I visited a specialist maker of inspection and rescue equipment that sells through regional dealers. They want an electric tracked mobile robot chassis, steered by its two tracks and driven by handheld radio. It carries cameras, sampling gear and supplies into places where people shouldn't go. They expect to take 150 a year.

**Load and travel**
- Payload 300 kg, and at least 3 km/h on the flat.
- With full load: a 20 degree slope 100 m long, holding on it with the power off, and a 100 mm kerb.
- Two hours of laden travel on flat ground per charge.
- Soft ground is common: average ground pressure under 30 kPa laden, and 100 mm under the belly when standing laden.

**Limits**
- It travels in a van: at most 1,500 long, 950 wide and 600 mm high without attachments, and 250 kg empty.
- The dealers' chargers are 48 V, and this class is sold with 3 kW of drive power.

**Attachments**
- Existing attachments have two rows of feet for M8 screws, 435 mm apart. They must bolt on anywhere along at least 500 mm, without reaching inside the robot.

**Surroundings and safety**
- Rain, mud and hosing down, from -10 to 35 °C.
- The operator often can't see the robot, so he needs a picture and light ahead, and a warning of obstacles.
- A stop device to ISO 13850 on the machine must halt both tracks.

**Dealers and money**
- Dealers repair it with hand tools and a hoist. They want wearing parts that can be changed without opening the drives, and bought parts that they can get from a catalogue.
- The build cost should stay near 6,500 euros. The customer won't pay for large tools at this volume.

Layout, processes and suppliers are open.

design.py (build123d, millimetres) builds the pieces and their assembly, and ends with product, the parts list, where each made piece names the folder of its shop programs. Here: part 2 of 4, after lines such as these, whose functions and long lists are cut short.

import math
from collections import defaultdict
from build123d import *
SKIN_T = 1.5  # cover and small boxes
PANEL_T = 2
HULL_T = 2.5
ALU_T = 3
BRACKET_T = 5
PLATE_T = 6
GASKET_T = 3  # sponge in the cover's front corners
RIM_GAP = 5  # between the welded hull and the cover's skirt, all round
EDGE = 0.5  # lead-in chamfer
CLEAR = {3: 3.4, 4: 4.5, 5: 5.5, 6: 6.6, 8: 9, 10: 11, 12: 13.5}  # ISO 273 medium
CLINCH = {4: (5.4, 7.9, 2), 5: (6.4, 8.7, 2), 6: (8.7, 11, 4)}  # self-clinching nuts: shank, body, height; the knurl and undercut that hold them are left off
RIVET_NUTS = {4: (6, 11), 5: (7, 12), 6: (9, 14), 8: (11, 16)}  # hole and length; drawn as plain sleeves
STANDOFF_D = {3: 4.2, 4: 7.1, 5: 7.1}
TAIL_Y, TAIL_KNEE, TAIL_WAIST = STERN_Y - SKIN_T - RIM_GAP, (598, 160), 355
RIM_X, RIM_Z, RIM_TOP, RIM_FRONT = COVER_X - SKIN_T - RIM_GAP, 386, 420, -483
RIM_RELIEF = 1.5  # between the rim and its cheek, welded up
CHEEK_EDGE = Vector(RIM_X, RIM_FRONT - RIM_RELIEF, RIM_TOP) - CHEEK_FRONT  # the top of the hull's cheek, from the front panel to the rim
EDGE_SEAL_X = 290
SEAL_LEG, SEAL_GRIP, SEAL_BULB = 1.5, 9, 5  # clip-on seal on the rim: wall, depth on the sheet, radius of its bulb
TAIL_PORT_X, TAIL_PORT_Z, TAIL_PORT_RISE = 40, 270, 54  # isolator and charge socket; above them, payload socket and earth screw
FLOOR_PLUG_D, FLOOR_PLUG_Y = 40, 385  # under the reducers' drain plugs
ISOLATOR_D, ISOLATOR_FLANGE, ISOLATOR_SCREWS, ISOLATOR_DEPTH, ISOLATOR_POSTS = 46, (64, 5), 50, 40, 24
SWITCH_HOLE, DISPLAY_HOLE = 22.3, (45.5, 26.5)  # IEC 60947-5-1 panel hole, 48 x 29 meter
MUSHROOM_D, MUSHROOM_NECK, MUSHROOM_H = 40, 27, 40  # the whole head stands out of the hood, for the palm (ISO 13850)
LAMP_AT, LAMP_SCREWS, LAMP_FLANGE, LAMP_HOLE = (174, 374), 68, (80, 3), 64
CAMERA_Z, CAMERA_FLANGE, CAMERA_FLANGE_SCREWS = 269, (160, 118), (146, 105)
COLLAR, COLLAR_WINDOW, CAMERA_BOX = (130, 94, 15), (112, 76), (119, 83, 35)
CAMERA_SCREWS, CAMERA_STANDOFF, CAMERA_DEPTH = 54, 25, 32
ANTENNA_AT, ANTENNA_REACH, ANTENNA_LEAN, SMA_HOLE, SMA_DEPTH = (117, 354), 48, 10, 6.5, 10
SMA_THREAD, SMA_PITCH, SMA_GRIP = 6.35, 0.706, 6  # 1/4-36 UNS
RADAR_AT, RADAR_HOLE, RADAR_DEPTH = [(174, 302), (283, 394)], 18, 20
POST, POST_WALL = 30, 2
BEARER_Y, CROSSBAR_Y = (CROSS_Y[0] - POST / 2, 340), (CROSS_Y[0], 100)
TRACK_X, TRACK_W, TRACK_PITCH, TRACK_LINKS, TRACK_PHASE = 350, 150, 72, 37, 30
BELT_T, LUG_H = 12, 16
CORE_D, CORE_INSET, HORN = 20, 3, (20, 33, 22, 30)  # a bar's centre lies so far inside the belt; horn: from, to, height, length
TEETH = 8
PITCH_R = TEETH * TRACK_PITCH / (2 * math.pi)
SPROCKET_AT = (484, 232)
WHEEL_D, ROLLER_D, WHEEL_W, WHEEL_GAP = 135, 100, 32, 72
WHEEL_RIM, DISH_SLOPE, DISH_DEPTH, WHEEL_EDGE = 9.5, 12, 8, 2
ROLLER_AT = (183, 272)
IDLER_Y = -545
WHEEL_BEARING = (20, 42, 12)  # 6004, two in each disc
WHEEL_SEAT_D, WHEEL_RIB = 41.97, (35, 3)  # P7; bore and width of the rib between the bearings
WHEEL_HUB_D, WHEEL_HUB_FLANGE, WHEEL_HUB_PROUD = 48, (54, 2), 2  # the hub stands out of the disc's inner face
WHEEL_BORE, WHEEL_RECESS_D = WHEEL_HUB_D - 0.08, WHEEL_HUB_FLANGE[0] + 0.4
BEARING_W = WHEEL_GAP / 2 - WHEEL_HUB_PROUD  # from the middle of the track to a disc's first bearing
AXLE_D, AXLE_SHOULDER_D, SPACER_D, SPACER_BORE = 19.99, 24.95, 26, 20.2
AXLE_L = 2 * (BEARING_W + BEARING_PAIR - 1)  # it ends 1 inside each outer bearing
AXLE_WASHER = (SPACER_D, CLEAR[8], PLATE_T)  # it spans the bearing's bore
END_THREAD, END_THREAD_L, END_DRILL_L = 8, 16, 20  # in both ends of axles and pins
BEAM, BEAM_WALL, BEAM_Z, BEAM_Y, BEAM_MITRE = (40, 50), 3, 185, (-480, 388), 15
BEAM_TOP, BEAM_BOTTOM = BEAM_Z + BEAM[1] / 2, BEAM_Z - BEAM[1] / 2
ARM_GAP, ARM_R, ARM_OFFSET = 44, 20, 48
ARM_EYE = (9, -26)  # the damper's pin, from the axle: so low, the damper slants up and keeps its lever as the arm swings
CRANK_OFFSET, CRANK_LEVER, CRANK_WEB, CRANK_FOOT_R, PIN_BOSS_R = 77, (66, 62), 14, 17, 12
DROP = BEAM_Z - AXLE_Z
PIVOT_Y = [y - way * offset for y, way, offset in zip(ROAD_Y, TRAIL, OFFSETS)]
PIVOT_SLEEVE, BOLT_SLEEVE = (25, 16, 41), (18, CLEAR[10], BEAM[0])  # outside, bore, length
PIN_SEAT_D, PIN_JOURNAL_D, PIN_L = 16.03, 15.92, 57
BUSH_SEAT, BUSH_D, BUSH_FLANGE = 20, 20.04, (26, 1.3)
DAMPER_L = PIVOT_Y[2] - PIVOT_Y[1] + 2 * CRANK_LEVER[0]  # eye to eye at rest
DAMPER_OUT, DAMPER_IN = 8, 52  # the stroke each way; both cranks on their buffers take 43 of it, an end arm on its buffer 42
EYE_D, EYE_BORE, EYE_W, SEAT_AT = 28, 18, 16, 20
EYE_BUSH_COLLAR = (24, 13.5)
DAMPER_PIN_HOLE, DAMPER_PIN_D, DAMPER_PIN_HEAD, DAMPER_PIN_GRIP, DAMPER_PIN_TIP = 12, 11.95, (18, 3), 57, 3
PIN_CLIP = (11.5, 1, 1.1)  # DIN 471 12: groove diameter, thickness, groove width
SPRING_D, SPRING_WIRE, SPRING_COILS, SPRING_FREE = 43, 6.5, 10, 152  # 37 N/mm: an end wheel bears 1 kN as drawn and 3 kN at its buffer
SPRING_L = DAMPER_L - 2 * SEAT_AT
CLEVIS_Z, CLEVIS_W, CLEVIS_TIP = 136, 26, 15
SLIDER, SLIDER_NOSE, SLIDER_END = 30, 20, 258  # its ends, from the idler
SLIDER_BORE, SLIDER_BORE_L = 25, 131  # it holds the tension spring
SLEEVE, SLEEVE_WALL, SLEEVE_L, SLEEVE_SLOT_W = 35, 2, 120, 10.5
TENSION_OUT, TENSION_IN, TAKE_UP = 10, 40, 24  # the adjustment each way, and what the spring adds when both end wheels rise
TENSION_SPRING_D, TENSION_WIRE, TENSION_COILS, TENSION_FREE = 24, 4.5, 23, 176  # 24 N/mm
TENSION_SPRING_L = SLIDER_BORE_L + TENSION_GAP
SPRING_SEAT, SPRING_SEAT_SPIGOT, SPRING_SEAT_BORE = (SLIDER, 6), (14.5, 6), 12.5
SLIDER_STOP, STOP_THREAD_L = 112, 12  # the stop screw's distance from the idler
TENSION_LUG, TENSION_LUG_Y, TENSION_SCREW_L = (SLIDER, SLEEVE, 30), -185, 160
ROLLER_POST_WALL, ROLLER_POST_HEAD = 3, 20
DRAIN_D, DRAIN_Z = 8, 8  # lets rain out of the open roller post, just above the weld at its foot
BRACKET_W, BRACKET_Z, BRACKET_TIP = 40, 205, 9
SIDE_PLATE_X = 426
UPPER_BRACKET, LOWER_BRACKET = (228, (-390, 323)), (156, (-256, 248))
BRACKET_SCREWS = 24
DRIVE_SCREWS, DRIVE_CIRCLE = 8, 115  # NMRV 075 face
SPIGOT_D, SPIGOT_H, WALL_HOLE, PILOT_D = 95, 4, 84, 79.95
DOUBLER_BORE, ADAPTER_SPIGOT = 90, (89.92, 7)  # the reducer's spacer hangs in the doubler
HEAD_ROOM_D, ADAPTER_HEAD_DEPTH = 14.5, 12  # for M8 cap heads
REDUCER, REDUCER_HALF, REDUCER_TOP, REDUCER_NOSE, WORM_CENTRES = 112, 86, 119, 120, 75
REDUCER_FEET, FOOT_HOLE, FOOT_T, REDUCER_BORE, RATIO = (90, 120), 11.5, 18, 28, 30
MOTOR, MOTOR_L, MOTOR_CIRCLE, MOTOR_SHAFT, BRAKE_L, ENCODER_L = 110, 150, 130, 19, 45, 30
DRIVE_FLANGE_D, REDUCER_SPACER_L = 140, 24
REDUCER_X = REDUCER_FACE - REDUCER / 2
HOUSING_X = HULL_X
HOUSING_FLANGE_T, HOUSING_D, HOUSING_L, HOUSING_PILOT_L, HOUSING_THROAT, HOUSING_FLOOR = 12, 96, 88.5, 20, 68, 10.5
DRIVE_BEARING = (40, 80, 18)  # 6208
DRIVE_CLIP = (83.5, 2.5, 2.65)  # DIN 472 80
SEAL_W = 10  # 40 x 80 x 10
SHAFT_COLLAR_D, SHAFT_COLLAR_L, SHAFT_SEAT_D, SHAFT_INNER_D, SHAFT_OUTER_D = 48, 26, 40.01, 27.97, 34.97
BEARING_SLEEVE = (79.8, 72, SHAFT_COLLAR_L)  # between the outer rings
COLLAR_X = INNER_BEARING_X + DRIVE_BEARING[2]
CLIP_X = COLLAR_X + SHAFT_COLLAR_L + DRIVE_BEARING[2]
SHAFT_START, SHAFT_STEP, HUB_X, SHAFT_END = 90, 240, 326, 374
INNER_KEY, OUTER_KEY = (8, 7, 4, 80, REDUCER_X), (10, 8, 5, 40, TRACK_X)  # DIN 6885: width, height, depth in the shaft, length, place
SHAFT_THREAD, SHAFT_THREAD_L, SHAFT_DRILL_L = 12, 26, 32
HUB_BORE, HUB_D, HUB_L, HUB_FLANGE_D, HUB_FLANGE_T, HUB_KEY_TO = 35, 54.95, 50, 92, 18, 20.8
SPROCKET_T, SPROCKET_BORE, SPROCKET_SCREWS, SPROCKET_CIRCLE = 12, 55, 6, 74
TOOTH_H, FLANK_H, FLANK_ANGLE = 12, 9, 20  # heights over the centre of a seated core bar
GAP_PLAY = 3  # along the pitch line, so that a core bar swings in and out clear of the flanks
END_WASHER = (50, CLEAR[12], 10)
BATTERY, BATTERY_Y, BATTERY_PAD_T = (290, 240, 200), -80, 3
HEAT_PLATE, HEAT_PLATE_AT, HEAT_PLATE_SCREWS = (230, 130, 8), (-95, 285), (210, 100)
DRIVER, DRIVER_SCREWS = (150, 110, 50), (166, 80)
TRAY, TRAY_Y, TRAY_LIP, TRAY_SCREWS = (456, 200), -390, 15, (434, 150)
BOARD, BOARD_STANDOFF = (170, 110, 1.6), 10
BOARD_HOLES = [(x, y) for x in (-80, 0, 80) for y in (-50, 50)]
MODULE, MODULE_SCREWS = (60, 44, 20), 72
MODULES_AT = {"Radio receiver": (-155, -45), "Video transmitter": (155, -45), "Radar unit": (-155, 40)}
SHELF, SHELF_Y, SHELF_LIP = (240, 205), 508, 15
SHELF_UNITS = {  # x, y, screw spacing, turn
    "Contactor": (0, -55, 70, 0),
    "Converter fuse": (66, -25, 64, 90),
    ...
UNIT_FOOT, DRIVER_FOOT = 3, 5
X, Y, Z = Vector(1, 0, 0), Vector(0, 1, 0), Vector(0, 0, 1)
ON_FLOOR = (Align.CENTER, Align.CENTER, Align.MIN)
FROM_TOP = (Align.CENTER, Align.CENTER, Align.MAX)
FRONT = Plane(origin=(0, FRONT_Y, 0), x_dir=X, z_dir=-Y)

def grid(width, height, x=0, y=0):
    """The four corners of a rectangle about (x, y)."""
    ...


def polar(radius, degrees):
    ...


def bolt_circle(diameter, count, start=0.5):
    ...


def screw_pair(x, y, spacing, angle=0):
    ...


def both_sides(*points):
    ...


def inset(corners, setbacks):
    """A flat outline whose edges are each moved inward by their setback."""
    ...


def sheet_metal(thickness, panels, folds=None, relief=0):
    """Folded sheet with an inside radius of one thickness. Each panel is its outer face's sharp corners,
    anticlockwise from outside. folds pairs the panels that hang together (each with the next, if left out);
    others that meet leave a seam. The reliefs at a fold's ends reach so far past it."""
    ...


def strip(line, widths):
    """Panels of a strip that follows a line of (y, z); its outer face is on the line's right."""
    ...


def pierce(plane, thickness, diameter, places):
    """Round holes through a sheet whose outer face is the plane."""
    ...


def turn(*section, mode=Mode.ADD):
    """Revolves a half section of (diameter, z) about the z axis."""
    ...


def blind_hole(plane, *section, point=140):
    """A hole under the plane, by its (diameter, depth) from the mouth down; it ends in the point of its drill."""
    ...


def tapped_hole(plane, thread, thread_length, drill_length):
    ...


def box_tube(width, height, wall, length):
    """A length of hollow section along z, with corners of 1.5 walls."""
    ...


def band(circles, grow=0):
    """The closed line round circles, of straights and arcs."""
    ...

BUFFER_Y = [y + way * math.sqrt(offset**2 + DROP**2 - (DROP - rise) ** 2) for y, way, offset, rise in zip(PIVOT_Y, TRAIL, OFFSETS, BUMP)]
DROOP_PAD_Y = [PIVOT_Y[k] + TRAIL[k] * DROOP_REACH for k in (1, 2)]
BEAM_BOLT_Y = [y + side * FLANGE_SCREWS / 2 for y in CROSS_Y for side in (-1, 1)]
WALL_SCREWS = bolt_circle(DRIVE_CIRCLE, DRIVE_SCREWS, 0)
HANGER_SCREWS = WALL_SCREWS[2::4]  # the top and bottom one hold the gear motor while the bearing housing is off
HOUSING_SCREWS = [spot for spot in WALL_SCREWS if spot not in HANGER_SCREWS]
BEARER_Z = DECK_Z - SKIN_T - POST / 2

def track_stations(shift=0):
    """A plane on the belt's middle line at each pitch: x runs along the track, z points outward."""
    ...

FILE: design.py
def wheel(diameter):
    """A dished disc; z = 0 is the face toward the middle of the track."""
    dish = WHEEL_W - DISH_DEPTH
    with BuildPart() as part:
        Cylinder(diameter / 2, WHEEL_W, align=ON_FLOOR)
        chamfer(part.edges().filter_by(GeomType.CIRCLE), WHEEL_EDGE)
        with Locations((0, 0, dish)):
            Cone(diameter / 2 - WHEEL_RIM - DISH_SLOPE, diameter / 2 - WHEEL_RIM, DISH_DEPTH, align=ON_FLOOR, mode=Mode.SUBTRACT)
            CounterBoreHole(WHEEL_BORE / 2, WHEEL_RECESS_D / 2, WHEEL_HUB_FLANGE[1])
    return part.part


WHEEL_HUB_L = WHEEL_HUB_PROUD + WHEEL_W - DISH_DEPTH


def make_wheel_hub():
    """The crests of its straight knurl are 0.7 over the nylon's bore, twice what warmth and wet open it; its flange takes the horns' thrust.
    A bearing goes in from each end, up to the rib."""
    flange_d, flange_t = WHEEL_HUB_FLANGE
    with BuildPart() as part:
        Cylinder(WHEEL_HUB_D / 2, WHEEL_HUB_L, align=ON_FLOOR)
        with Locations((0, 0, WHEEL_HUB_L)):
            Cylinder(flange_d / 2, flange_t, align=FROM_TOP)
        Hole(WHEEL_SEAT_D / 2)
        levels = part.edges().filter_by(GeomType.CIRCLE).group_by(Axis.Z)
        chamfer(levels[0] + levels[-1], EDGE)
        with Locations((0, 0, WHEEL_BEARING[2])):
            add(ring(WHEEL_HUB_D - 1, *WHEEL_RIB, 0))
    return part.part


def make_wheel():
    return wheel(WHEEL_D)


def make_return_roller():
    return wheel(ROLLER_D)


# ---------------------------------------------------------------- beam and suspension


def ring(outside, bore, length, edge=EDGE):
    with BuildPart() as part:
        Cylinder(outside / 2, length, align=ON_FLOOR)
        Hole(bore / 2)
        if edge:
            chamfer(part.edges().filter_by(GeomType.CIRCLE), edge)
    return part.part


BEAM_SLOT, BEAM_SLOT_Y = (50, 18), (-340, 295)  # they let mud out
SLEEVE_FIT = 0.1  # a sleeve's play in the beam before it is welded


def make_beam():
    """Along y, about its own axis; the rear end is mitred to clear the sprocket."""
    lean = BEAM[1] * math.tan(math.radians(BEAM_MITRE))
    with BuildPart() as part:
        with Locations(Plane.XZ.offset(-BEAM_Y[1] - lean)):
            add(box_tube(*BEAM, BEAM_WALL, BEAM_Y[1] - BEAM_Y[0] + lean))
        split(bisect_by=Plane(origin=(0, BEAM_Y[1], 0), z_dir=(0, -BEAM[1], -lean)))
        with BuildSketch(Plane.YZ):
            with Locations(*[(y, 0) for y in PIVOT_Y]):
                Circle(PIVOT_SLEEVE[0] / 2)
            with Locations(*[(y, 0) for y in BEAM_BOLT_Y]):
                Circle(BOLT_SLEEVE[0] / 2)
            with Locations(*[(y, 0) for y in BEAM_SLOT_Y]):
                SlotOverall(*BEAM_SLOT)
        extrude(amount=BEAM[0], both=True, mode=Mode.SUBTRACT)
        pierce(Plane.XY.offset(-BEAM[1] / 2), BEAM_WALL, RIVET_NUTS[8][0], [(0, y) for y in BUFFER_Y])
        pierce(Plane.XY.offset(BEAM[1] / 2), BEAM_WALL, RIVET_NUTS[6][0], [(0, y) for y in DROOP_PAD_Y])
    return part.part


def make_pivot_sleeve():
    return ring(PIVOT_SLEEVE[0] - SLEEVE_FIT, *PIVOT_SLEEVE[1:])


def make_bolt_sleeve():
    return ring(BOLT_SLEEVE[0] - SLEEVE_FIT, *BOLT_SLEEVE[1:])


def make_damper_clevis():
    """Its web lies on z = 0."""
    half, eye = ARM_GAP / 2 + PLATE_T, BEAM_BOTTOM - CLEVIS_Z
    with BuildPart() as part:
        add(sheet_metal(PLATE_T, strip([(-half, eye + CLEVIS_TIP), (-half, 0), (half, 0), (half, eye + CLEVIS_TIP)], CLEVIS_W)))
        fillet(part.edges().filter_by(Axis.Y).group_by(Axis.Z)[-1], 8)
        pierce(Plane.XZ, half, DAMPER_PIN_HOLE, [(0, eye)])
    return part.part


IDLER_OUT = TENSION_OUT + TAKE_UP
SLEEVE_SLOT_Y = IDLER_Y + SLIDER_STOP + (TENSION_IN - IDLER_OUT) / 2 - BEAM_Y[0]
SLEEVE_SLOT_L = TENSION_IN + IDLER_OUT + 10  # the stop screw's head is 10 across


def make_tension_sleeve():
    with BuildPart() as part:
        add(box_tube(SLEEVE, SLEEVE, SLEEVE_WALL, SLEEVE_L))
        with BuildSketch(Plane.XZ.offset(SLEEVE / 2)):
            with Locations((0, SLEEVE_SLOT_Y)):
                SlotOverall(SLEEVE_SLOT_L, SLEEVE_SLOT_W, rotation=90)
        extrude(amount=-SLEEVE_WALL, mode=Mode.SUBTRACT)
    return part.part


def make_tension_lug():
    """A block that takes both runs of the track, 5.9 kN at peak torque in reverse."""
    with BuildPart() as part:
        with BuildSketch():
            Rectangle(*TENSION_LUG[:2])
            Circle(12 / 2, mode=Mode.SUBTRACT)  # M12
        extrude(amount=TENSION_LUG[2])
    return part.part


def make_idler_slider():
    """Along y from the idler's axle, which lies along x."""
    with BuildPart() as part:
        with Locations((0, -SLIDER_NOSE, 0)):
            Box(SLIDER, SLIDER_NOSE + SLIDER_END, SLIDER, align=(Align.CENTER, Align.MIN, Align.CENTER))
        pierce(Plane.YZ, SLIDER, WHEEL_BEARING[0], [(0, 0)])
        blind_hole(Plane.ZX.offset(SLIDER_END), (SLIDER_BORE, 0), (SLIDER_BORE, SLIDER_BORE_L), point=118)
        tapped_hole(Plane(origin=(0, SLIDER_STOP, SLIDER / 2)), 6, STOP_THREAD_L, STOP_THREAD_L + 4)
    return part.part


def make_spring_seat():
    """It slides on the tension screw; the spring stands on z = 0, and the slider lands there when the track pulls hard."""
    with BuildPart() as part:
        Cylinder(SPRING_SEAT_SPIGOT[0] / 2, SPRING_SEAT_SPIGOT[1], align=ON_FLOOR)
        chamfer(part.edges().sort_by(Axis.Z)[-1], EDGE)
        Cylinder(SPRING_SEAT[0] / 2, SPRING_SEAT[1], align=FROM_TOP)
        Hole(SPRING_SEAT_BORE / 2)
    return part.part


def make_tension_spring():
    """The room that the coil takes, as fitted."""
    return ring(TENSION_SPRING_D, TENSION_SPRING_D - 2 * TENSION_WIRE, TENSION_SPRING_L, 0)


ROLLER_POST_L = ROLLER_AT[1] - BEAM_TOP + ROLLER_POST_HEAD


def make_roller_post():
    with BuildPart() as part:
        add(box_tube(SLIDER, SLIDER, ROLLER_POST_WALL, ROLLER_POST_L))
        pierce(Plane.YZ, SLIDER, WHEEL_BEARING[0], [(0, ROLLER_POST_L - ROLLER_POST_HEAD)])
        pierce(Plane.XZ.offset(SLIDER / 2), ROLLER_POST_WALL, DRAIN_D, [(0, DRAIN_Z)])
    return part.part


BRACKET_REACH = SIDE_PLATE_X - TRACK_X - BEAM[0] / 2


def plate_bracket(rise):
    """An angle from the beam's side, y = 0, to the side plate; its screws stand rise above z = 0."""
    with BuildPart() as part:
        add(sheet_metal(BRACKET_T, strip([(0, 0), (BRACKET_REACH, 0), (BRACKET_REACH, rise + BRACKET_TIP)], BRACKET_W)))
        fillet(part.edges().filter_by(Axis.Y).group_by(Axis.Z)[-1], 4)
        pierce(Plane.XZ.offset(-BRACKET_REACH), BRACKET_T, 5, both_sides((BRACKET_SCREWS / 2, rise)))  # M5
    return part.part


UPPER_RISE, LOWER_RISE = UPPER_BRACKET[0] - BRACKET_Z + BRACKET_T, BRACKET_Z - LOWER_BRACKET[0]


def make_upper_bracket():
    return plate_bracket(UPPER_RISE)


def make_lower_bracket():
    return plate_bracket(LOWER_RISE)


ARM_PIN = (ARM_OFFSET + ARM_EYE[0], ARM_EYE[1] - DROP)


def make_arm_plate():
    """The pivot is the origin; the damper's pin hangs under the axle, inside the ring that the track's horns sweep."""
    axle = (ARM_OFFSET, -DROP)
    with BuildPart() as part:
        with BuildSketch():
            add(Face(band([(0, 0, ARM_R), (*axle, ARM_R), (*ARM_PIN, PIN_BOSS_R), (*axle, ARM_R)])))
            Circle(BUSH_SEAT / 2, mode=Mode.SUBTRACT)
            with Locations(axle):
                Circle(WHEEL_BEARING[0] / 2, mode=Mode.SUBTRACT)
            with Locations(ARM_PIN):
                Circle(DAMPER_PIN_HOLE / 2, mode=Mode.SUBTRACT)
        extrude(amount=PLATE_T)
    return part.part


def make_crank_plate():
    """A bell crank: pivot at the origin, the axle below, the damper's pin above."""
    corners = [(0, 0, ARM_R), (CRANK_OFFSET, -DROP, CRANK_FOOT_R), (*CRANK_LEVER, PIN_BOSS_R)]
    window = [Vector(x, y) for x, y, _ in inset([(x, y, 0) for x, y, _ in corners], [CRANK_WEB - ARM_R / 4] * 3)]
    with BuildPart() as part:
        with BuildSketch() as outline:
            add(Face(band(corners)))
            Polygon(*window, align=None, mode=Mode.SUBTRACT)
            fillet(outline.face().inner_wires()[0].vertices(), 6)
            Circle(BUSH_SEAT / 2, mode=Mode.SUBTRACT)
            with Locations((CRANK_OFFSET, -DROP)):
                Circle(WHEEL_BEARING[0] / 2, mode=Mode.SUBTRACT)
            with Locations(CRANK_LEVER):
                Circle(DAMPER_PIN_HOLE / 2, mode=Mode.SUBTRACT)
        extrude(amount=PLATE_T)
    return part.part


def make_pivot_bush():
    with BuildPart() as part:
        Cylinder(BUSH_D / 2, PLATE_T, align=ON_FLOOR)
        chamfer(part.edges().sort_by(Axis.Z)[-1], EDGE)
        Cylinder(BUSH_FLANGE[0] / 2, BUSH_FLANGE[1], align=FROM_TOP)
        Hole(PIVOT_SLEEVE[1] / 2)
    return part.part


def stepped_pin(length, end_d, middle_d, middle_l):
    """A pin about its own middle, tapped at both ends."""
    with BuildPart() as part:
        Cylinder(end_d / 2, length)
        chamfer(part.edges().filter_by(GeomType.CIRCLE), EDGE)
        if middle_l:
            Cylinder(middle_d / 2, middle_l)
        for end in (1, -1):
            tapped_hole(Plane(origin=(0, 0, end * length / 2), z_dir=Z * end), END_THREAD, END_THREAD_L, END_DRILL_L)
    return part.part


def make_pivot_pin():
    return stepped_pin(PIN_L, PIN_JOURNAL_D, PIN_SEAT_D, BEAM[0])


def make_crank_axle():
    return stepped_pin(AXLE_L, AXLE_D, AXLE_SHOULDER_D, ARM_GAP)


def make_plain_axle():
    return stepped_pin(AXLE_L, AXLE_D, AXLE_D, 0)


DAMPER_PIN_L = DAMPER_PIN_GRIP + PIN_CLIP[2] + DAMPER_PIN_TIP


def make_damper_pin():
    """It floats in its eye and fork, between its head, under z = 0, and a circlip."""
    with BuildPart() as part:
        Cylinder(DAMPER_PIN_D / 2, DAMPER_PIN_L, align=ON_FLOOR)
        chamfer(part.edges().sort_by(Axis.Z)[-1], EDGE)
        Cylinder(DAMPER_PIN_HEAD[0] / 2, DAMPER_PIN_HEAD[1], align=FROM_TOP)
        with Locations((0, 0, DAMPER_PIN_GRIP)):
            add(ring(DAMPER_PIN_HOLE + 1, PIN_CLIP[0], PIN_CLIP[2], 0), mode=Mode.SUBTRACT)
    return part.part


EYE_BUSH_SPIGOT = (EYE_BORE - 0.05, EYE_W / 2 - 0.2)


def make_eye_bush():
    """One of two halves that carry a damper's eye on its pin; the spigot points to +z."""
    with BuildPart() as part:
        Cylinder(EYE_BUSH_SPIGOT[0] / 2, EYE_BUSH_SPIGOT[1], align=ON_FLOOR)
        chamfer(part.edges().sort_by(Axis.Z)[-1], EDGE)
        Cylinder(EYE_BUSH_COLLAR[0] / 2, EYE_BUSH_COLLAR[1], align=FROM_TOP)
        Hole((DAMPER_PIN_HOLE + 0.1) / 2)
    return part.part


SHORT_SPACER_L, LONG_SPACER_L = BEARING_W - ARM_GAP / 2 - PLATE_T, BEARING_W - SLIDER / 2


def make_short_spacer():
    return ring(SPACER_D, SPACER_BORE, SHORT_SPACER_L)


def make_long_spacer():
    return ring(SPACER_D, SPACER_BORE, LONG_SPACER_L)


def make_axle_washer():
    return ring(*AXLE_WASHER, 0)


def make_bearing_spacer():
    """Between the inner rings of a disc's two bearings."""
    return ring(SPACER_D, SPACER_BORE, WHEEL_RIB[1], 0)


def make_spring():
    """The room that the coil takes, as fitted."""
    return ring(SPRING_D, SPRING_D - 2 * SPRING_WIRE, SPRING_L, 0)


# ---------------------------------------------------------------- drive


def make_bearing_housing():
    """z = 0 is the flange's face on the hull's wall. Two wide holes pass over the heads of the gear motor's screws."""
    groove_d, _, groove_w = DRIVE_CLIP
    with BuildPart() as part:
        turn(
            (HOUSING_THROAT, -HOUSING_PILOT_L), (PILOT_D - 2, -HOUSING_PILOT_L), (PILOT_D, 1 - HOUSING_PILOT_L), (PILOT_D, 0),
            (DRIVE_FLANGE_D, 0), (DRIVE_FLANGE_D, HOUSING_FLANGE_T - 1), (DRIVE_FLANGE_D - 2, HOUSING_FLANGE_T), (HOUSING_D, HOUSING_FLANGE_T),
            (HOUSING_D, HOUSING_L - 1), (HOUSING_D - 2, HOUSING_L), (DRIVE_BEARING[1] + 2, HOUSING_L), (DRIVE_BEARING[1], HOUSING_L - 1),
            (DRIVE_BEARING[1], HOUSING_FLOOR), (HOUSING_THROAT, HOUSING_FLOOR),
        )
        with Locations((0, 0, CLIP_X - HOUSING_X)):
            Cylinder(groove_d / 2, groove_w, align=ON_FLOOR, mode=Mode.SUBTRACT)
        pierce(Plane.XY, HOUSING_FLANGE_T, CLEAR[8], HOUSING_SCREWS)
        pierce(Plane.XY, HOUSING_FLANGE_T, HEAD_ROOM_D, HANGER_SCREWS)
    return part.part


def make_bearing_sleeve():
    return ring(*BEARING_SLEEVE)


def make_reducer_spacer():
    """Screwed to the reducer, on its spigot at z = 0. Its own spigot hangs in the doubler, and its bore takes the bearing housing's pilot."""
    with BuildPart() as part:
        Cylinder(DRIVE_FLANGE_D / 2, REDUCER_SPACER_L, align=ON_FLOOR)
        chamfer(part.edges().sort_by(Axis.Z)[-1], EDGE)
        Cylinder(ADAPTER_SPIGOT[0] / 2, REDUCER_SPACER_L + ADAPTER_SPIGOT[1], align=ON_FLOOR)
        Hole(DRIVE_BEARING[1] / 2)
        Cylinder(SPIGOT_D / 2, SPIGOT_H + 1, align=ON_FLOOR, mode=Mode.SUBTRACT)
        levels = part.edges().filter_by(GeomType.CIRCLE).group_by(Axis.Z)
        chamfer(levels[0] + levels[-1], EDGE)
        with Locations(*[(x, y, REDUCER_SPACER_L) for x, y in bolt_circle(DRIVE_CIRCLE, DRIVE_SCREWS)]):
            CounterBoreHole(CLEAR[8] / 2, HEAD_ROOM_D / 2, ADAPTER_HEAD_DEPTH)
        pierce(Plane.XY, REDUCER_SPACER_L, 8, WALL_SCREWS)  # M8
    return part.part


SHAFT_STEPS = [  # diameter, and the x at which it ends
    (SHAFT_INNER_D, SHAFT_STEP),
    (SHAFT_SEAT_D, COLLAR_X),
    (SHAFT_COLLAR_D, COLLAR_X + SHAFT_COLLAR_L),
    (SHAFT_SEAT_D, HUB_X),
    (SHAFT_OUTER_D, SHAFT_END),
]
SHAFT_KEYS = [(INNER_KEY, REDUCER_BORE), (OUTER_KEY, HUB_BORE)]


def make_output_shaft():
    """Its z is the distance from the hull's middle; both keyways look toward +x."""
    with BuildPart() as part:
        start = SHAFT_START
        for diameter, end in SHAFT_STEPS:
            with Locations((0, 0, start)):
                Cylinder(diameter / 2, end - start, align=ON_FLOOR)
            start = end
        circles = part.edges().filter_by(GeomType.CIRCLE)
        chamfer([circles.filter_by_position(Axis.Z, z, z).sort_by(SortBy.RADIUS)[-1] for z in (SHAFT_START, SHAFT_STEP, HUB_X, SHAFT_END)], EDGE)
        for (width, _, depth, length, place), bore in SHAFT_KEYS:
            with BuildSketch(Plane.YZ.offset(bore / 2 - depth)):
                with Locations((0, place)):
                    SlotOverall(length, width, rotation=90)
            extrude(amount=depth, mode=Mode.SUBTRACT)
        tapped_hole(Plane.XY.offset(SHAFT_END), SHAFT_THREAD, SHAFT_THREAD_L, SHAFT_DRILL_L)
    return part.part


def make_sprocket_hub():
    """Its flange runs close to the housing and shields the seal from mud."""
    with BuildPart() as part:
        Cylinder(HUB_FLANGE_D / 2, HUB_FLANGE_T, align=ON_FLOOR)
        Cylinder(HUB_D / 2, HUB_L, align=ON_FLOOR)
        Hole(HUB_BORE / 2)
        levels = part.edges().filter_by(GeomType.CIRCLE).group_by(Axis.Z)
        chamfer(levels[0] + levels[-1], EDGE)
        Box(HUB_KEY_TO, OUTER_KEY[0], HUB_L, align=(Align.MIN, Align.CENTER, Align.MIN), mode=Mode.SUBTRACT)
        pierce(Plane.XY, HUB_FLANGE_T, 8, bolt_circle(SPROCKET_CIRCLE, SPROCKET_SCREWS))  # M8
    return part.part


def make_sprocket():
    """A gap, the seat of one core bar, lies on +x. A bar has to lift 12 mm to leave the driving flank, above which the tip is bevelled."""
    seat_r, root = CORE_D / 2 + 0.1, PITCH_R - BELT_T / 2 - CORE_INSET
    x, y = polar(seat_r, 90 + FLANK_ANGLE)
    knee = y + (FLANK_H - x) * math.tan(math.radians(FLANK_ANGLE))
    flank = [(u, v + GAP_PLAY / 2) for u, v in ((x, y), (FLANK_H, knee), (TOOTH_H + 1, knee + TOOTH_H + 1 - FLANK_H))]
    with BuildPart() as part:
        with BuildSketch():
            Circle(root + TOOTH_H)
            with PolarLocations(root, TEETH):
                SlotCenterToCenter(GAP_PLAY, 2 * seat_r, rotation=90, mode=Mode.SUBTRACT)
                Polygon(*[(u, -v) for u, v in flank], *reversed(flank), align=None, mode=Mode.SUBTRACT)
            Circle(SPROCKET_BORE / 2, mode=Mode.SUBTRACT)
            with Locations(*bolt_circle(SPROCKET_CIRCLE, SPROCKET_SCREWS)):
                Circle(CLEAR[8] / 2, mode=Mode.SUBTRACT)
        extrude(amount=SPROCKET_T)
    return part.part


def make_end_washer():
    return ring(*END_WASHER)


# ---------------------------------------------------------------- electrics


def make_heat_plate():
    with BuildPart() as part:
        with BuildSketch():
            RectangleRounded(*HEAT_PLATE[:2], 6)
        extrude(amount=HEAT_PLATE[2])
        pierce(Plane.XY, HEAT_PLATE[2], 6, grid(*HEAT_PLATE_SCREWS))  # M6
        pierce(Plane.XY, HEAT_PLATE[2], 5, grid(*DRIVER_SCREWS))  # M5
    return part.part


def make_electronics_tray():
    half = TRAY[1] / 2
    with BuildPart() as part:
        add(sheet_metal(PANEL_T, strip([(-half, TRAY_LIP), (-half, 0), (half, 0), (half, TRAY_LIP)], TRAY[0])))
        pierce(Plane.XY, PANEL_T, 6, grid(*TRAY_SCREWS))  # wide for the welded ledges' scatter
        pierce(Plane.XY, PANEL_T, STANDOFF_D[3], BOARD_HOLES)
        pierce(Plane.XY, PANEL_T, CLINCH[4][0], [hole for at in MODULES_AT.values() for hole in screw_pair(*at, MODULE_SCREWS)])
    return part.part


SHELF_SCREWS = grid(2 * REDUCER_X - REDUCER_FEET[0], REDUCER_FEET[1], 0, SPROCKET_AT[0] - SHELF_Y)


def make_power_shelf():
    """It ties the two reducers together."""
    half = SHELF[0] / 2
    with BuildPart() as part:
        add(sheet_metal(ALU_T, strip([(-half, SHELF_LIP), (-half, 0), (half, 0), (half, SHELF_LIP)], SHELF[1])), rotation=(0, 0, 90))
        pierce(Plane.XY, ALU_T, CLEAR[10], SHELF_SCREWS)
        pierce(Plane.XY, ALU_T, CLINCH[4][0], [hole for unit in SHELF_UNITS.values() for hole in screw_pair(*unit)])
    return part.part


def make_controller_board():
    with BuildPart() as part:
        with BuildSketch():
            Rectangle(*BOARD[:2])
            with Locations(*BOARD_HOLES):
                Circle(3.2 / 2, mode=Mode.SUBTRACT)
        extrude(amount=BOARD[2])
    return part.part


# ---------------------------------------------------------------- bought: fasteners and bearings

HEADS = {  # diameter or width across flats, height, key
    "ISO4762": {4: (7, 4, 3), 5: (8.5, 5, 4), 6: (10, 6, 5), 8: (13, 8, 6), 10: (16, 10, 8)},
    "ISO7380": {3: (5.7, 1.65, 2), 4: (7.6, 2.2, 2.5), 5: (9.5, 2.75, 3), 6: (10.5, 3.3, 4), 8: (14, 4.4, 5)},
    "ISO4017": {8: (13, 5.3, 0), 12: (18, 7.5, 0)},
}


def hexagon(across_flats, height, z=0, mode=Mode.ADD):
    with BuildSketch(Plane.XY.offset(z)) as section:
        RegularPolygon(across_flats / 2, 6, major_radius=False)
    extrude(section.sketch, amount=height, mode=mode)


def make_screw(name):
    standard, size = name.split(" M")
    d, length = map(int, size.split("x"))
    head, height, key = HEADS[standard][d]
    with BuildPart() as part:
        if standard == "ISO4017":
            hexagon(head, height)
        elif standard == "ISO4762":
            Cylinder(head / 2, height, align=ON_FLOOR)
        else:
            with BuildSketch(Plane.XZ):
                with BuildLine():
                    Polyline((0.35 * d, height), (0, height), (0, 0), (head / 2, 0), (head / 2, 0.15 * height))
                    RadiusArc((head / 2, 0.15 * height), (0.35 * d, height), -0.6 * head)
                make_face()
            revolve(axis=Axis.Z)
        if key:
            hexagon(key, 0.6 * height, 0.4 * height, Mode.SUBTRACT)
        Cylinder(d / 2, length, align=FROM_TOP)
    return part.part


def make_nut(d, across_flats, height):
    with BuildPart() as part:
        hexagon(across_flats, height)
        Hole(d / 2)
    return part.part


def make_clinch_nut(d):
    shank, body, height = CLINCH[d]
    with BuildPart() as part:
        turn((d, -0.9), (shank, -0.9), (shank, 0), (body, 0), (body, height), (d, height))
    return part.part


def make_rivet_nut(d):
    return ring(RIVET_NUTS[d][0], d, RIVET_NUTS[d][1], 0)


def make_bearing_rings(bore, outside, width):
    """The inner ring, and the outer ring with balls and seals as one."""
    race = bore + 0.32 * (outside - bore)
    return ring(race, bore, width, 0), ring(outside, race + 0.1, width, 0)


def make_circlip(groove_d, thickness):
    with BuildPart() as part:
        add(ring(groove_d, 0.86 * groove_d, thickness, 0))
        Box(groove_d, 0.15 * groove_d, thickness, align=(Align.MIN, Align.CENTER, Align.MIN), mode=Mode.SUBTRACT)
    return part.part


def make_shaft_circlip(groove_d, thickness):
    with BuildPart() as part:
        add(ring(1.35 * groove_d, groove_d, thickness, 0))
        Box(groove_d, 0.15 * groove_d, thickness, align=(Align.MIN, Align.CENTER, Align.MIN), mode=Mode.SUBTRACT)
    return part.part


def make_shaft_seal():
    bore, outside, _ = DRIVE_BEARING
    lip = bore - 0.6  # as it is when free
    with BuildPart() as part:
        turn(
            (outside, 0), (outside, SEAL_W), (lip, SEAL_W), (bore + 3, SEAL_W - 3), (lip, 2),
            (bore + 8, 2), (bore + 8, SEAL_W - 3), (outside - 6, SEAL_W - 3), (outside - 6, 0),
        )
    return part.part


def make_key(width, height, length):
    with BuildPart() as part:
        with BuildSketch():
            SlotOverall(length, width)
        extrude(amount=height)
    return part.part


def make_studded(head_d, head_h, thread, length):
    """A round body on z = 0 with a threaded or plain barrel below."""
    with BuildPart() as part:
        Cylinder(head_d / 2, head_h, align=ON_FLOOR)
        fillet(part.edges().sort_by(Axis.Z)[-1], min(head_h / 3, head_d / 6))
        Cylinder(thread / 2, length, align=FROM_TOP)
    return part.part


# ---------------------------------------------------------------- bought: dampers, reducers, motors

DAMPER_BORE, DAMPER_ROD, PISTON_L, DAMPER_GLAND, ROD_THREAD_L = 22, 10, 8, 6, 14
PISTON_AT = SEAT_AT + 1 + DAMPER_IN
DAMPER_NOSE, ROD_END = PISTON_AT + PISTON_L + DAMPER_OUT + DAMPER_GLAND, DAMPER_L - EYE_D / 2
SPRING_GUIDE_D = SPRING_D - 2 * SPRING_WIRE - 1


def damper_end():
    """An eye about the y axis with a spring seat and guide along z."""
    with BuildPart() as part:
        Cylinder(EYE_D / 2, EYE_W, rotation=(90, 0, 0))
        turn((0, 0), (EYE_W - 2, 0), (EYE_W - 2, SEAT_AT - 3), (SPRING_D, SEAT_AT - 3), (SPRING_D, SEAT_AT), (SPRING_GUIDE_D, SEAT_AT), (SPRING_GUIDE_D, SEAT_AT + 8), (0, SEAT_AT + 8))
        Cylinder(EYE_BORE / 2, EYE_W + 2, rotation=(90, 0, 0), mode=Mode.SUBTRACT)
    return part.part


def make_damper_body():
    with BuildPart() as part:
        add(damper_end())
        turn((0, SEAT_AT + 1), (28, SEAT_AT + 1), (28, DAMPER_NOSE), (0, DAMPER_NOSE))
        bottom, top, gland = PISTON_AT - DAMPER_IN, PISTON_AT + PISTON_L + DAMPER_OUT, DAMPER_ROD + 0.1
        turn((0, bottom), (DAMPER_BORE, bottom), (DAMPER_BORE, top), (gland, top), (gland, DAMPER_NOSE), (0, DAMPER_NOSE), mode=Mode.SUBTRACT)
    return part.part


def make_damper_rod():
    with BuildPart() as part:
        turn((0, PISTON_AT), (DAMPER_BORE - 0.1, PISTON_AT), (DAMPER_BORE - 0.1, PISTON_AT + PISTON_L), (DAMPER_ROD, PISTON_AT + PISTON_L), (DAMPER_ROD, ROD_END), (0, ROD_END))
    return part.part


def make_damper_eye():
    with BuildPart() as part:
        add(damper_end())
        with Locations((0, 0, DAMPER_L - ROD_END)):
            Cylinder(DAMPER_ROD / 2, ROD_THREAD_L, align=ON_FLOOR, mode=Mode.SUBTRACT)
    return part.part

WORM_AXIS = Plane(origin=(-REDUCER_NOSE, WORM_CENTRES, 0), x_dir=Y, z_dir=X)  # from the motor's flange into the reducer
OIL_SWITCH_H = 24
OIL_PORTS = {  # M12 x 1.5
    "Breather": Plane(origin=(0, REDUCER_TOP, 0), x_dir=X, z_dir=Y),
    "Drain plug": Plane(origin=(-REDUCER_HALF, -52, 0), x_dir=Y, z_dir=-X),
    "Oil level switch": Plane(origin=(-REDUCER_HALF, -18, 0), x_dir=Y, z_dir=-X),
}
REDUCER_TAPS = [  # where, thread, depth
    *[(Plane(origin=(x, y, side * REDUCER / 2), z_dir=Z * side), 8, 16) for side in (1, -1) for x, y in bolt_circle(DRIVE_CIRCLE, DRIVE_SCREWS)],
    *[(Plane(origin=WORM_AXIS.from_local_coords(at), z_dir=-X), 8, 14) for at in bolt_circle(MOTOR_CIRCLE, 4)],
    *[(port, 12, 12) for port in OIL_PORTS.values()],
]


def make_reducer_case():
    """The output's axis is z; the motor comes from -x."""
    with BuildPart() as part:
        with BuildSketch():
            RectangleRounded(2 * REDUCER_HALF, 2 * REDUCER_HALF, 22)
            with Locations((0, WORM_CENTRES)):
                RectangleRounded(2 * REDUCER_HALF, 70, 6)
        extrude(amount=38, both=True)
        Cylinder(DRIVE_FLANGE_D / 2, REDUCER)
        Cylinder((SPIGOT_D - 0.05) / 2, REDUCER + 2 * SPIGOT_H)
        with Locations((0, REDUCER_TOP - FOOT_T / 2, 0)):
            Box(REDUCER_FEET[1] + 26, FOOT_T, REDUCER)
        with Locations(*[(0, REDUCER_TOP - FOOT_T - 15, side * REDUCER_FEET[0] / 2) for side in (1, -1)]):  # room for nuts under the feet
            Box(2 * REDUCER_HALF, 30, 28, mode=Mode.SUBTRACT)
        pierce(Plane.ZX.offset(REDUCER_TOP), FOOT_T, FOOT_HOLE, grid(*REDUCER_FEET))
        with GridLocations(150, 0, 2, 1):  # cooling ribs
            Box(4, 130, REDUCER - 16)
        with BuildSketch(WORM_AXIS):
            RectangleRounded(MOTOR, MOTOR, 8)
        extrude(amount=14)
        with Locations(WORM_AXIS):
            Cylinder(36, 40, align=ON_FLOOR)
            Cylinder(SPIGOT_D / 2, SPIGOT_H, align=ON_FLOOR, mode=Mode.SUBTRACT)
            Cylinder(30.1 / 2, REDUCER_NOSE + 71, align=ON_FLOOR, mode=Mode.SUBTRACT)
            with Locations((0, 0, REDUCER_NOSE)):
                Cylinder(38 / 2, 60.2, mode=Mode.SUBTRACT)
        Cylinder(120 / 2, 30.2, mode=Mode.SUBTRACT)
        Hole(45.1 / 2)
        for plane, thread, depth in REDUCER_TAPS:
            with Locations(plane):
                Cylinder(thread / 2, depth, align=FROM_TOP, mode=Mode.SUBTRACT)
    return part.part


def make_worm_wheel():
    """Its teeth are left off."""
    with BuildPart() as part:
        Cylinder(113 / 2, 30)
        Cylinder(45 / 2, REDUCER + 2 * SPIGOT_H)
        Hole(REDUCER_BORE / 2)
        Box(REDUCER_BORE / 2 + 3.3, INNER_KEY[0], 2 * REDUCER, align=(Align.MIN, Align.CENTER, Align.CENTER), mode=Mode.SUBTRACT)
    return part.part


def make_worm():
    with BuildPart() as part:
        turn((MOTOR_SHAFT, 5), (30, 5), (30, 90), (36, 90), (36, 150), (30, 150), (30, 190), (0, 190), (0, 42), (MOTOR_SHAFT, 42))
        Box(MOTOR_SHAFT / 2 + 2.8, 6, 42, align=(Align.MIN, Align.CENTER, Align.MIN), mode=Mode.SUBTRACT)
    return part.part


MOTOR_FLANGE_T = 12
MOTOR_PLUG, BRAKE_PLUG, ENCODER_PLUG = (70, 0, -125), (62, 0, -172), (52, 0, -210)  # the mouths of their sockets


def make_motor_case():
    """The shaft points to +z, the sockets to +x."""
    with BuildPart() as part:
        with BuildSketch():
            Rectangle(MOTOR, MOTOR)
            Circle(57.5, mode=Mode.INTERSECT)
        extrude(amount=-MOTOR_L)
        with BuildSketch():
            RectangleRounded(MOTOR, MOTOR, 8)
            with Locations(*bolt_circle(MOTOR_CIRCLE, 4)):
                Circle(CLEAR[8] / 2, mode=Mode.SUBTRACT)
        extrude(amount=-MOTOR_FLANGE_T)
        Cylinder((SPIGOT_D - 0.05) / 2, 3, align=ON_FLOOR)
        with Locations(MOTOR_PLUG):
            Cylinder(14, 20, rotation=(0, 90, 0), align=FROM_TOP)
        Hole((MOTOR_SHAFT + 0.1) / 2)
        with Locations((0, 0, -MOTOR_L / 2)):
            Cylinder(55 / 2, 110.2, mode=Mode.SUBTRACT)
    return part.part


def make_motor_rotor():
    disc = -MOTOR_L - 10
    with BuildPart() as part:
        turn(
            (0, 40), (MOTOR_SHAFT, 40), (MOTOR_SHAFT, -20), (54, -20), (54, -130), (MOTOR_SHAFT, -130), (MOTOR_SHAFT, disc + 3),
            (80, disc + 3), (80, disc - 3), (14, disc - 3), (14, -208), (44, -208), (44, -210), (0, -210),
        )
        with Locations((0, 0, 8)):
            Box(MOTOR_SHAFT / 2 + 2.5, 6, 30, align=(Align.MIN, Align.CENTER, Align.MIN))  # its key
    return part.part


def make_motor_brake():
    front, back = -MOTOR_L, -MOTOR_L - BRAKE_L
    with BuildPart() as part:
        turn((82, front), (102, front), (102, back), (15, back), (15, front - 13.3), (82, front - 13.3))
        with Locations(BRAKE_PLUG):
            Cylinder(7, 15, rotation=(0, 90, 0), align=FROM_TOP)
    return part.part


def make_motor_encoder():
    front = -MOTOR_L - BRAKE_L
    with BuildPart() as part:
        turn((48, front), (82, front), (82, front - ENCODER_L + 3), (76, front - ENCODER_L), (0, front - ENCODER_L), (0, front - 18), (48, front - 18))
        with Locations(ENCODER_PLUG):
            Cylinder(8, 15, rotation=(0, 90, 0), align=FROM_TOP)
    return part.part


# ---------------------------------------------------------------- bought: electrics

BATTERY_POSTS = {"plus": (66, 95), "minus": (-66, 95), "charge": (-35, 95)}
DRIVER_POSTS = {"bus": -60, "minus": -30, "motor": 0, "plus": 30, "encoder": 60}  # along its top
POST_H, DRIVER_POST_Z = 12, 28
MODULE_POSTS = {"Radio receiver": (-15, 15), "Video transmitter": (-21, -7, 7, 21), "Radar unit": (-24, -12, 0, 12, 24)}
UNIT_BODIES = {  # length, width, height, and the x of its terminals
    "Contactor": (56, 56, 56, (-16, 0, 16)),
    "Fuse holder": (82, 26, 24, (-30, 30)),
    "Charge fuse": (50, 22, 24, (-15, 15)),
    "Converter fuse": (50, 22, 24, (-15, 15)),
    "Busbar": (82, 26, 16, (-32, -16, 0, 16, 32)),
    "Converter": (108, 54, 30, (-40, 20, 40)),
    "Loom socket": (30, 24, 24, (0,)),
}


def make_battery():
    with BuildPart() as part:
        Box(*BATTERY, align=ON_FLOOR)
        fillet(part.edges(), 5)
        with Locations(*[(x, y, BATTERY[2]) for x, y in BATTERY_POSTS.values()]):
            Cylinder(10, POST_H, align=ON_FLOOR)
        with Locations(*[(x, -10, BATTERY[2]) for x in (-115, 115)]):  # handles
            Box(14, 120, 30, align=ON_FLOOR)
            Box(14, 100, 22, align=ON_FLOOR, mode=Mode.SUBTRACT)
    return part.part


def make_driver():
    """Its base lies on z = 0 and its terminals look toward +y."""
    with BuildPart() as part:
        Box(DRIVER_SCREWS[0] + 14, DRIVER[1], DRIVER_FOOT, align=ON_FLOOR)
        Box(*DRIVER, align=ON_FLOOR)
        with Locations(*[(x, DRIVER[1] / 2, DRIVER_POST_Z) for x in DRIVER_POSTS.values()]):
            Cylinder(8, POST_H, rotation=(-90, 0, 0), align=ON_FLOOR)
        with Locations((0, 0, DRIVER[2])):
            with GridLocations(14, 0, 10, 1):
                Box(8, DRIVER[1], 8, align=FROM_TOP, mode=Mode.SUBTRACT)
        pierce(Plane.XY, DRIVER_FOOT, CLEAR[5], grid(*DRIVER_SCREWS))
    return part.part


def make_flanged_unit(length, width, height, posts, spacing):
    """A case with two feet and its terminals on top."""
    with BuildPart() as part:
        with BuildSketch():
            RectangleRounded(length, width, width / 2 - 1 if length == width else 3)
        extrude(amount=height)
        with BuildSketch():
            SlotCenterToCenter(spacing, 12)
            with GridLocations(spacing, 0, 2, 1):
                Circle(CLEAR[4] / 2, mode=Mode.SUBTRACT)
        extrude(amount=UNIT_FOOT)
        with Locations(*[(x, 0, height) for x in posts]):
            Cylinder(5.5 if len(posts) > 1 else 10, POST_H, align=ON_FLOOR)
    return part.part


HEADLAMP_DEPTH, CAMERA_FLANGE_T = 40, 4


def make_headlamp():
    """z = 0 bears on the inside of the panel."""
    with BuildPart() as part:
        with BuildSketch():
            RectangleRounded(LAMP_FLANGE[0], LAMP_FLANGE[0], 5)
        extrude(amount=-6)
        Cylinder(30, HEADLAMP_DEPTH, align=FROM_TOP)
        with BuildSketch(Plane.XZ):
            with BuildLine():
                Polyline((0, 12), (0, 0), (31.5, 0), (31.5, 8), (27, 8))
                RadiusArc((27, 8), (0, 12), -95)
            make_face()
        revolve(axis=Axis.Z)
        pierce(Plane.XY, 6, 4, grid(LAMP_SCREWS, LAMP_SCREWS))
    return part.part


def make_camera():
    """z = 0 bears on its standoffs."""
    with BuildPart() as part:
        with BuildSketch():
            RectangleRounded(CAMERA_SCREWS + 12, CAMERA_SCREWS + 12, 6)
        extrude(amount=CAMERA_FLANGE_T)
        turn((0, -CAMERA_DEPTH), (12, -CAMERA_DEPTH), (12, -20), (50, -20), (50, 0), (62, 0), (62, 17), (58, 20), (46, 20), (45, 19), (32, 19), (31, 18), (16, 18), (10, 19.5), (0, 20))
        pierce(Plane.XY, CAMERA_FLANGE_T, CLEAR[4], grid(CAMERA_SCREWS, CAMERA_SCREWS))
    return part.part


def make_radar_sensor():
    """Two sprung ribs catch behind the panel."""
    with BuildPart() as part:
        add(make_studded(23, 3, RADAR_HOLE - 0.2, RADAR_DEPTH))
        with Locations((0, 0, -HULL_T)):
            Box(RADAR_HOLE + 0.8, 4, 5, align=FROM_TOP)
    return part.part


ANTENNA_SOCKET_H = 18


def make_antenna_socket():
    with BuildPart() as part:
        hexagon(11, 4)
        Cylinder(10 / 2, ANTENNA_SOCKET_H - SMA_GRIP, align=ON_FLOOR)
        with Locations((0, 0, -SMA_DEPTH)):
            Cylinder(SMA_THREAD / 2, SMA_DEPTH + ANTENNA_SOCKET_H, align=ON_FLOOR)
    return part.part


def make_antenna(length, root_d, tip_d):
    """A whip that is folded up, toward +y, at its knuckle."""
    knuckle = ANTENNA_REACH - ANTENNA_SOCKET_H
    with BuildPart() as part:
        turn((0, 0), (SMA_THREAD, 0), (SMA_THREAD, -SMA_GRIP), (10, -SMA_GRIP), (10, 2), (root_d - 1, 2), (root_d - 1, knuckle), (0, knuckle))
        with Locations((0, 0, knuckle)):
            Sphere(root_d / 2 + 0.5)
        with BuildSketch(Plane.XY.offset(knuckle)):
            Polygon((0, 0), (root_d / 2, 0), (root_d / 2, 0.4 * length), (tip_d / 2 + 0.5, 0.7 * length), (tip_d / 2, length - 1.5), (tip_d / 4, length), (0, length), align=None)
        revolve(axis=Axis((0, 0, knuckle), Y))
    return part.part


SWITCH_DEPTH, DISPLAY_DEPTH = 38, 20


def make_stop_button():
    with BuildPart() as part:
        turn((0, -SWITCH_DEPTH), (22, -SWITCH_DEPTH), (22, 0), (29, 0), (29, 16), (20, 16), (20, MUSHROOM_NECK), (0, MUSHROOM_NECK))
        with Locations((0, 0, MUSHROOM_NECK)):
            Cylinder(MUSHROOM_D / 2, MUSHROOM_H - MUSHROOM_NECK, align=ON_FLOOR)
        fillet(part.edges().sort_by(Axis.Z)[-1], 4)
    return part.part


def make_key_switch():
    with BuildPart() as part:
        add(make_studded(26, 8, 22, SWITCH_DEPTH))
        with Locations((0, 0, 8)):
            Box(3, 14, 10, align=ON_FLOOR)
    return part.part


def make_isolator():
    """Its flange, with a seal of its own, lies on z = 0; two M8 studs stand on its back."""
    width, thickness = ISOLATOR_FLANGE
    with BuildPart() as part:
        with BuildSketch():
            RectangleRounded(width, width, 6)
        extrude(amount=thickness)
        Cylinder(ISOLATOR_D / 2, thickness + 4, align=ON_FLOOR)
        Box(ISOLATOR_D - 4, 12, thickness + 17, align=ON_FLOOR)
        Cylinder(ISOLATOR_D / 2, ISOLATOR_DEPTH, align=FROM_TOP)
        with Locations((0, 0, -ISOLATOR_DEPTH)):
            with GridLocations(ISOLATOR_POSTS, 0, 2, 1):
                Cylinder(8 / 2, POST_H, align=FROM_TOP)
        pierce(Plane.XY, thickness, CLEAR[4], grid(ISOLATOR_SCREWS, ISOLATOR_SCREWS))
    return part.part


def make_display():
    with BuildPart() as part:
        Box(48, 29, 2, align=ON_FLOOR)
        Box(DISPLAY_HOLE[0] - 0.1, DISPLAY_HOLE[1] - 0.1, DISPLAY_DEPTH, align=FROM_TOP)
        with Locations((0, 0, -SKIN_T)):
            Box(DISPLAY_HOLE[0] + 1, 8, 4, align=FROM_TOP)  # its two catches
    return part.part


def make_edge_seal():
    """A U that grips the front panel's top edge, with a hollow bulb above it."""
    with BuildPart() as part:
        with BuildSketch(Plane.YZ):
            with Locations((0, -3)):
                RectangleRounded(HULL_T + 4, 10, 1)
            with Locations((0, 6)):
                Circle(4.5)  # the cover presses it in by an eighth
                Circle(3, mode=Mode.SUBTRACT)
            Rectangle(HULL_T, 10, align=(Align.CENTER, Align.MAX), mode=Mode.SUBTRACT)
        extrude(amount=EDGE_SEAL_X, both=True)
    return part.part


RIM_SEAL_L = TAIL_Y - RIM_FRONT + RIM_RELIEF + 1  # the seals' ends are pressed together
CHEEK_SEAL_L = CHEEK_EDGE.length - GASKET_T
TAIL_SEAL_L = 2 * (RIM_X + RIM_GAP)


def make_rim_seal(length, trimmed=0):
    """A U that grips a sheet's top edge, whose outer corner is the z axis. The cover's skirt slides down the round sponge bulb on its side
    and presses it in by 1.5; it is drawn solid and half pressed, simplified. The U is trimmed back where it meets another wall."""
    middle = (SEAL_LEG - SEAL_GRIP) / 2
    with BuildPart() as part:
        with BuildSketch():
            with Locations((SEAL_LEG, middle)):
                Ellipse(SEAL_BULB - SEAL_LEG / 2, SEAL_BULB)
            split(bisect_by=Plane.YZ.offset(SEAL_LEG))
            with Locations((-HULL_T / 2, middle)):
                Rectangle(HULL_T + 2 * SEAL_LEG, SEAL_GRIP + SEAL_LEG)
            Rectangle(HULL_T, SEAL_GRIP, align=Align.MAX, mode=Mode.SUBTRACT)
        extrude(amount=length / 2, both=True)
        if trimmed:
            with Locations((0, 0, length / 2), (0, 0, -length / 2)):
                Box(HULL_T + SEAL_LEG, 2 * SEAL_GRIP, 2 * trimmed, align=(Align.MAX, Align.CENTER, Align.CENTER), mode=Mode.SUBTRACT)
    return part.part


def make_floor_plug():
    """A closed grommet; z = 0 lies under the floor."""
    with BuildPart() as part:
        turn((0, -2), (FLOOR_PLUG_D + 8, -2), (FLOOR_PLUG_D + 8, 0), (FLOOR_PLUG_D, 0), (FLOOR_PLUG_D, HULL_T), (FLOOR_PLUG_D + 2, HULL_T), (FLOOR_PLUG_D - 1, HULL_T + 2), (0, HULL_T + 2))
    return part.part


def make_cable_clip():
    with BuildPart() as part:
        Box(62, 12, 14, align=ON_FLOOR)
        with Locations((0, 0, 2)):
            Box(56, 12, 10, align=ON_FLOOR, mode=Mode.SUBTRACT)
    return part.part


# ---------------------------------------------------------------- where each copy sits, in the order of assembly

# The hull's seams are welded tight. Pivot bushes and sliders go in greased. Every screw of the drives and the running gear goes in
# with medium threadlocker. The bearing housings' flanges lie metal to metal on bare faces of the wall, with anaerobic flange sealant.
# Every screw that passes through hull or cover and the rails round their screws are set in sealant, and the ends of the rim's seals
# are glued together. Beads, grease, locker and sealant aren't drawn
places, bodies, joins = defaultdict(list), defaultdict(list), []
order, joints, stops, loops, couples, followers, springs, drives = [], [], [], [], [], [], [], []
SIDES = {"left": 1, "right": -1}
SEATED_BAR = min((station.origin - Vector(SPROCKET_AT) for station in track_stations()), key=lambda p: (p - X * PITCH_R).length)
KEY_WAY = Vector(0, SEATED_BAR.X, SEATED_BAR.Y).normalized()  # the keys and a gap of the sprocket point at a core bar


def at(origin, way=Z, x_dir=None):
    """A place whose z points that way; its x is the product's y for a way across the robot, else the product's x."""
    return Plane(origin, x_dir or (Y if abs(Vector(way).X) > 0.9 else X), way).location


def on(plane, spots, lift=0, flipped=False):
    """Places at spots (x, y) of a plane or place."""
    base = plane.location if isinstance(plane, Plane) else plane
    return [base * Pos(x, y, lift) * Rot(180 * flipped, 0, 0) for x, y in spots]


def copy(piece, place, body="hull"):
    places[piece].append(place)
    name = f"{piece}-{len(places[piece])}"
    bodies[body].append(name)
    return name


def bring(steps, names, way, travel=60):
    """One step: the copies come in from that way, or along a list of moves that lead outward."""
    if isinstance(way, list):
        steps.append({"put": names, "path": [[round(v, 2) for v in move] for move in way]})
    else:
        steps.append({"put": names, "from": [round(v, 4) for v in way], "travel": travel} if steps else {"put": names})


def fit(steps, piece, where, way=1, travel=60, body="hull", **held):
    """Puts copies at one place or several. A way of 1 or -1 is along their own z; held names their joins, as weld=copy."""
    several = isinstance(where, list)
    names = [copy(piece, place, body) for place in (where if several else [where])]
    first = places[piece][-1]
    bring(steps, names, first.z_axis.direction * way if isinstance(way, int) else way, travel)
    for how, others in held.items():
        joins.extend([name, other, how] for name in names for other in (others if isinstance(others, list) else [others]))
    return names if several else names[0]


def fit_group(steps, name, group, way, travel=80):
    steps.append({"group": name, "steps": group})
    bring(steps, ["@" + name], way, travel)


def hinge(name, parent, point, axis=X, **more):
    joints.append({"name": name, "type": "hinge", "on": parent, "moves": name, "at": list(point), "axis": list(axis), **more})


def fit_rivet_nuts(steps, thread, faces, carrier):
    """Each is set flush, from the side that its place's z looks to."""
    fit(steps, f"Rivet nut M{thread}", [face * Pos(0, 0, -RIVET_NUTS[thread][1]) for face in faces], travel=30, crimp=carrier)


CAMERA_BACK = FRONT.location * Pos(0, CAMERA_Z, -HULL_T - CAMERA_BOX[2])
FUSE_FACE = at((0, CROSSBAR_Y[1] - POST / 2, BEARER_Z), -Y)
ISOLATOR_HOLES = grid(ISOLATOR_SCREWS, ISOLATOR_SCREWS, TAIL_PORT_X)
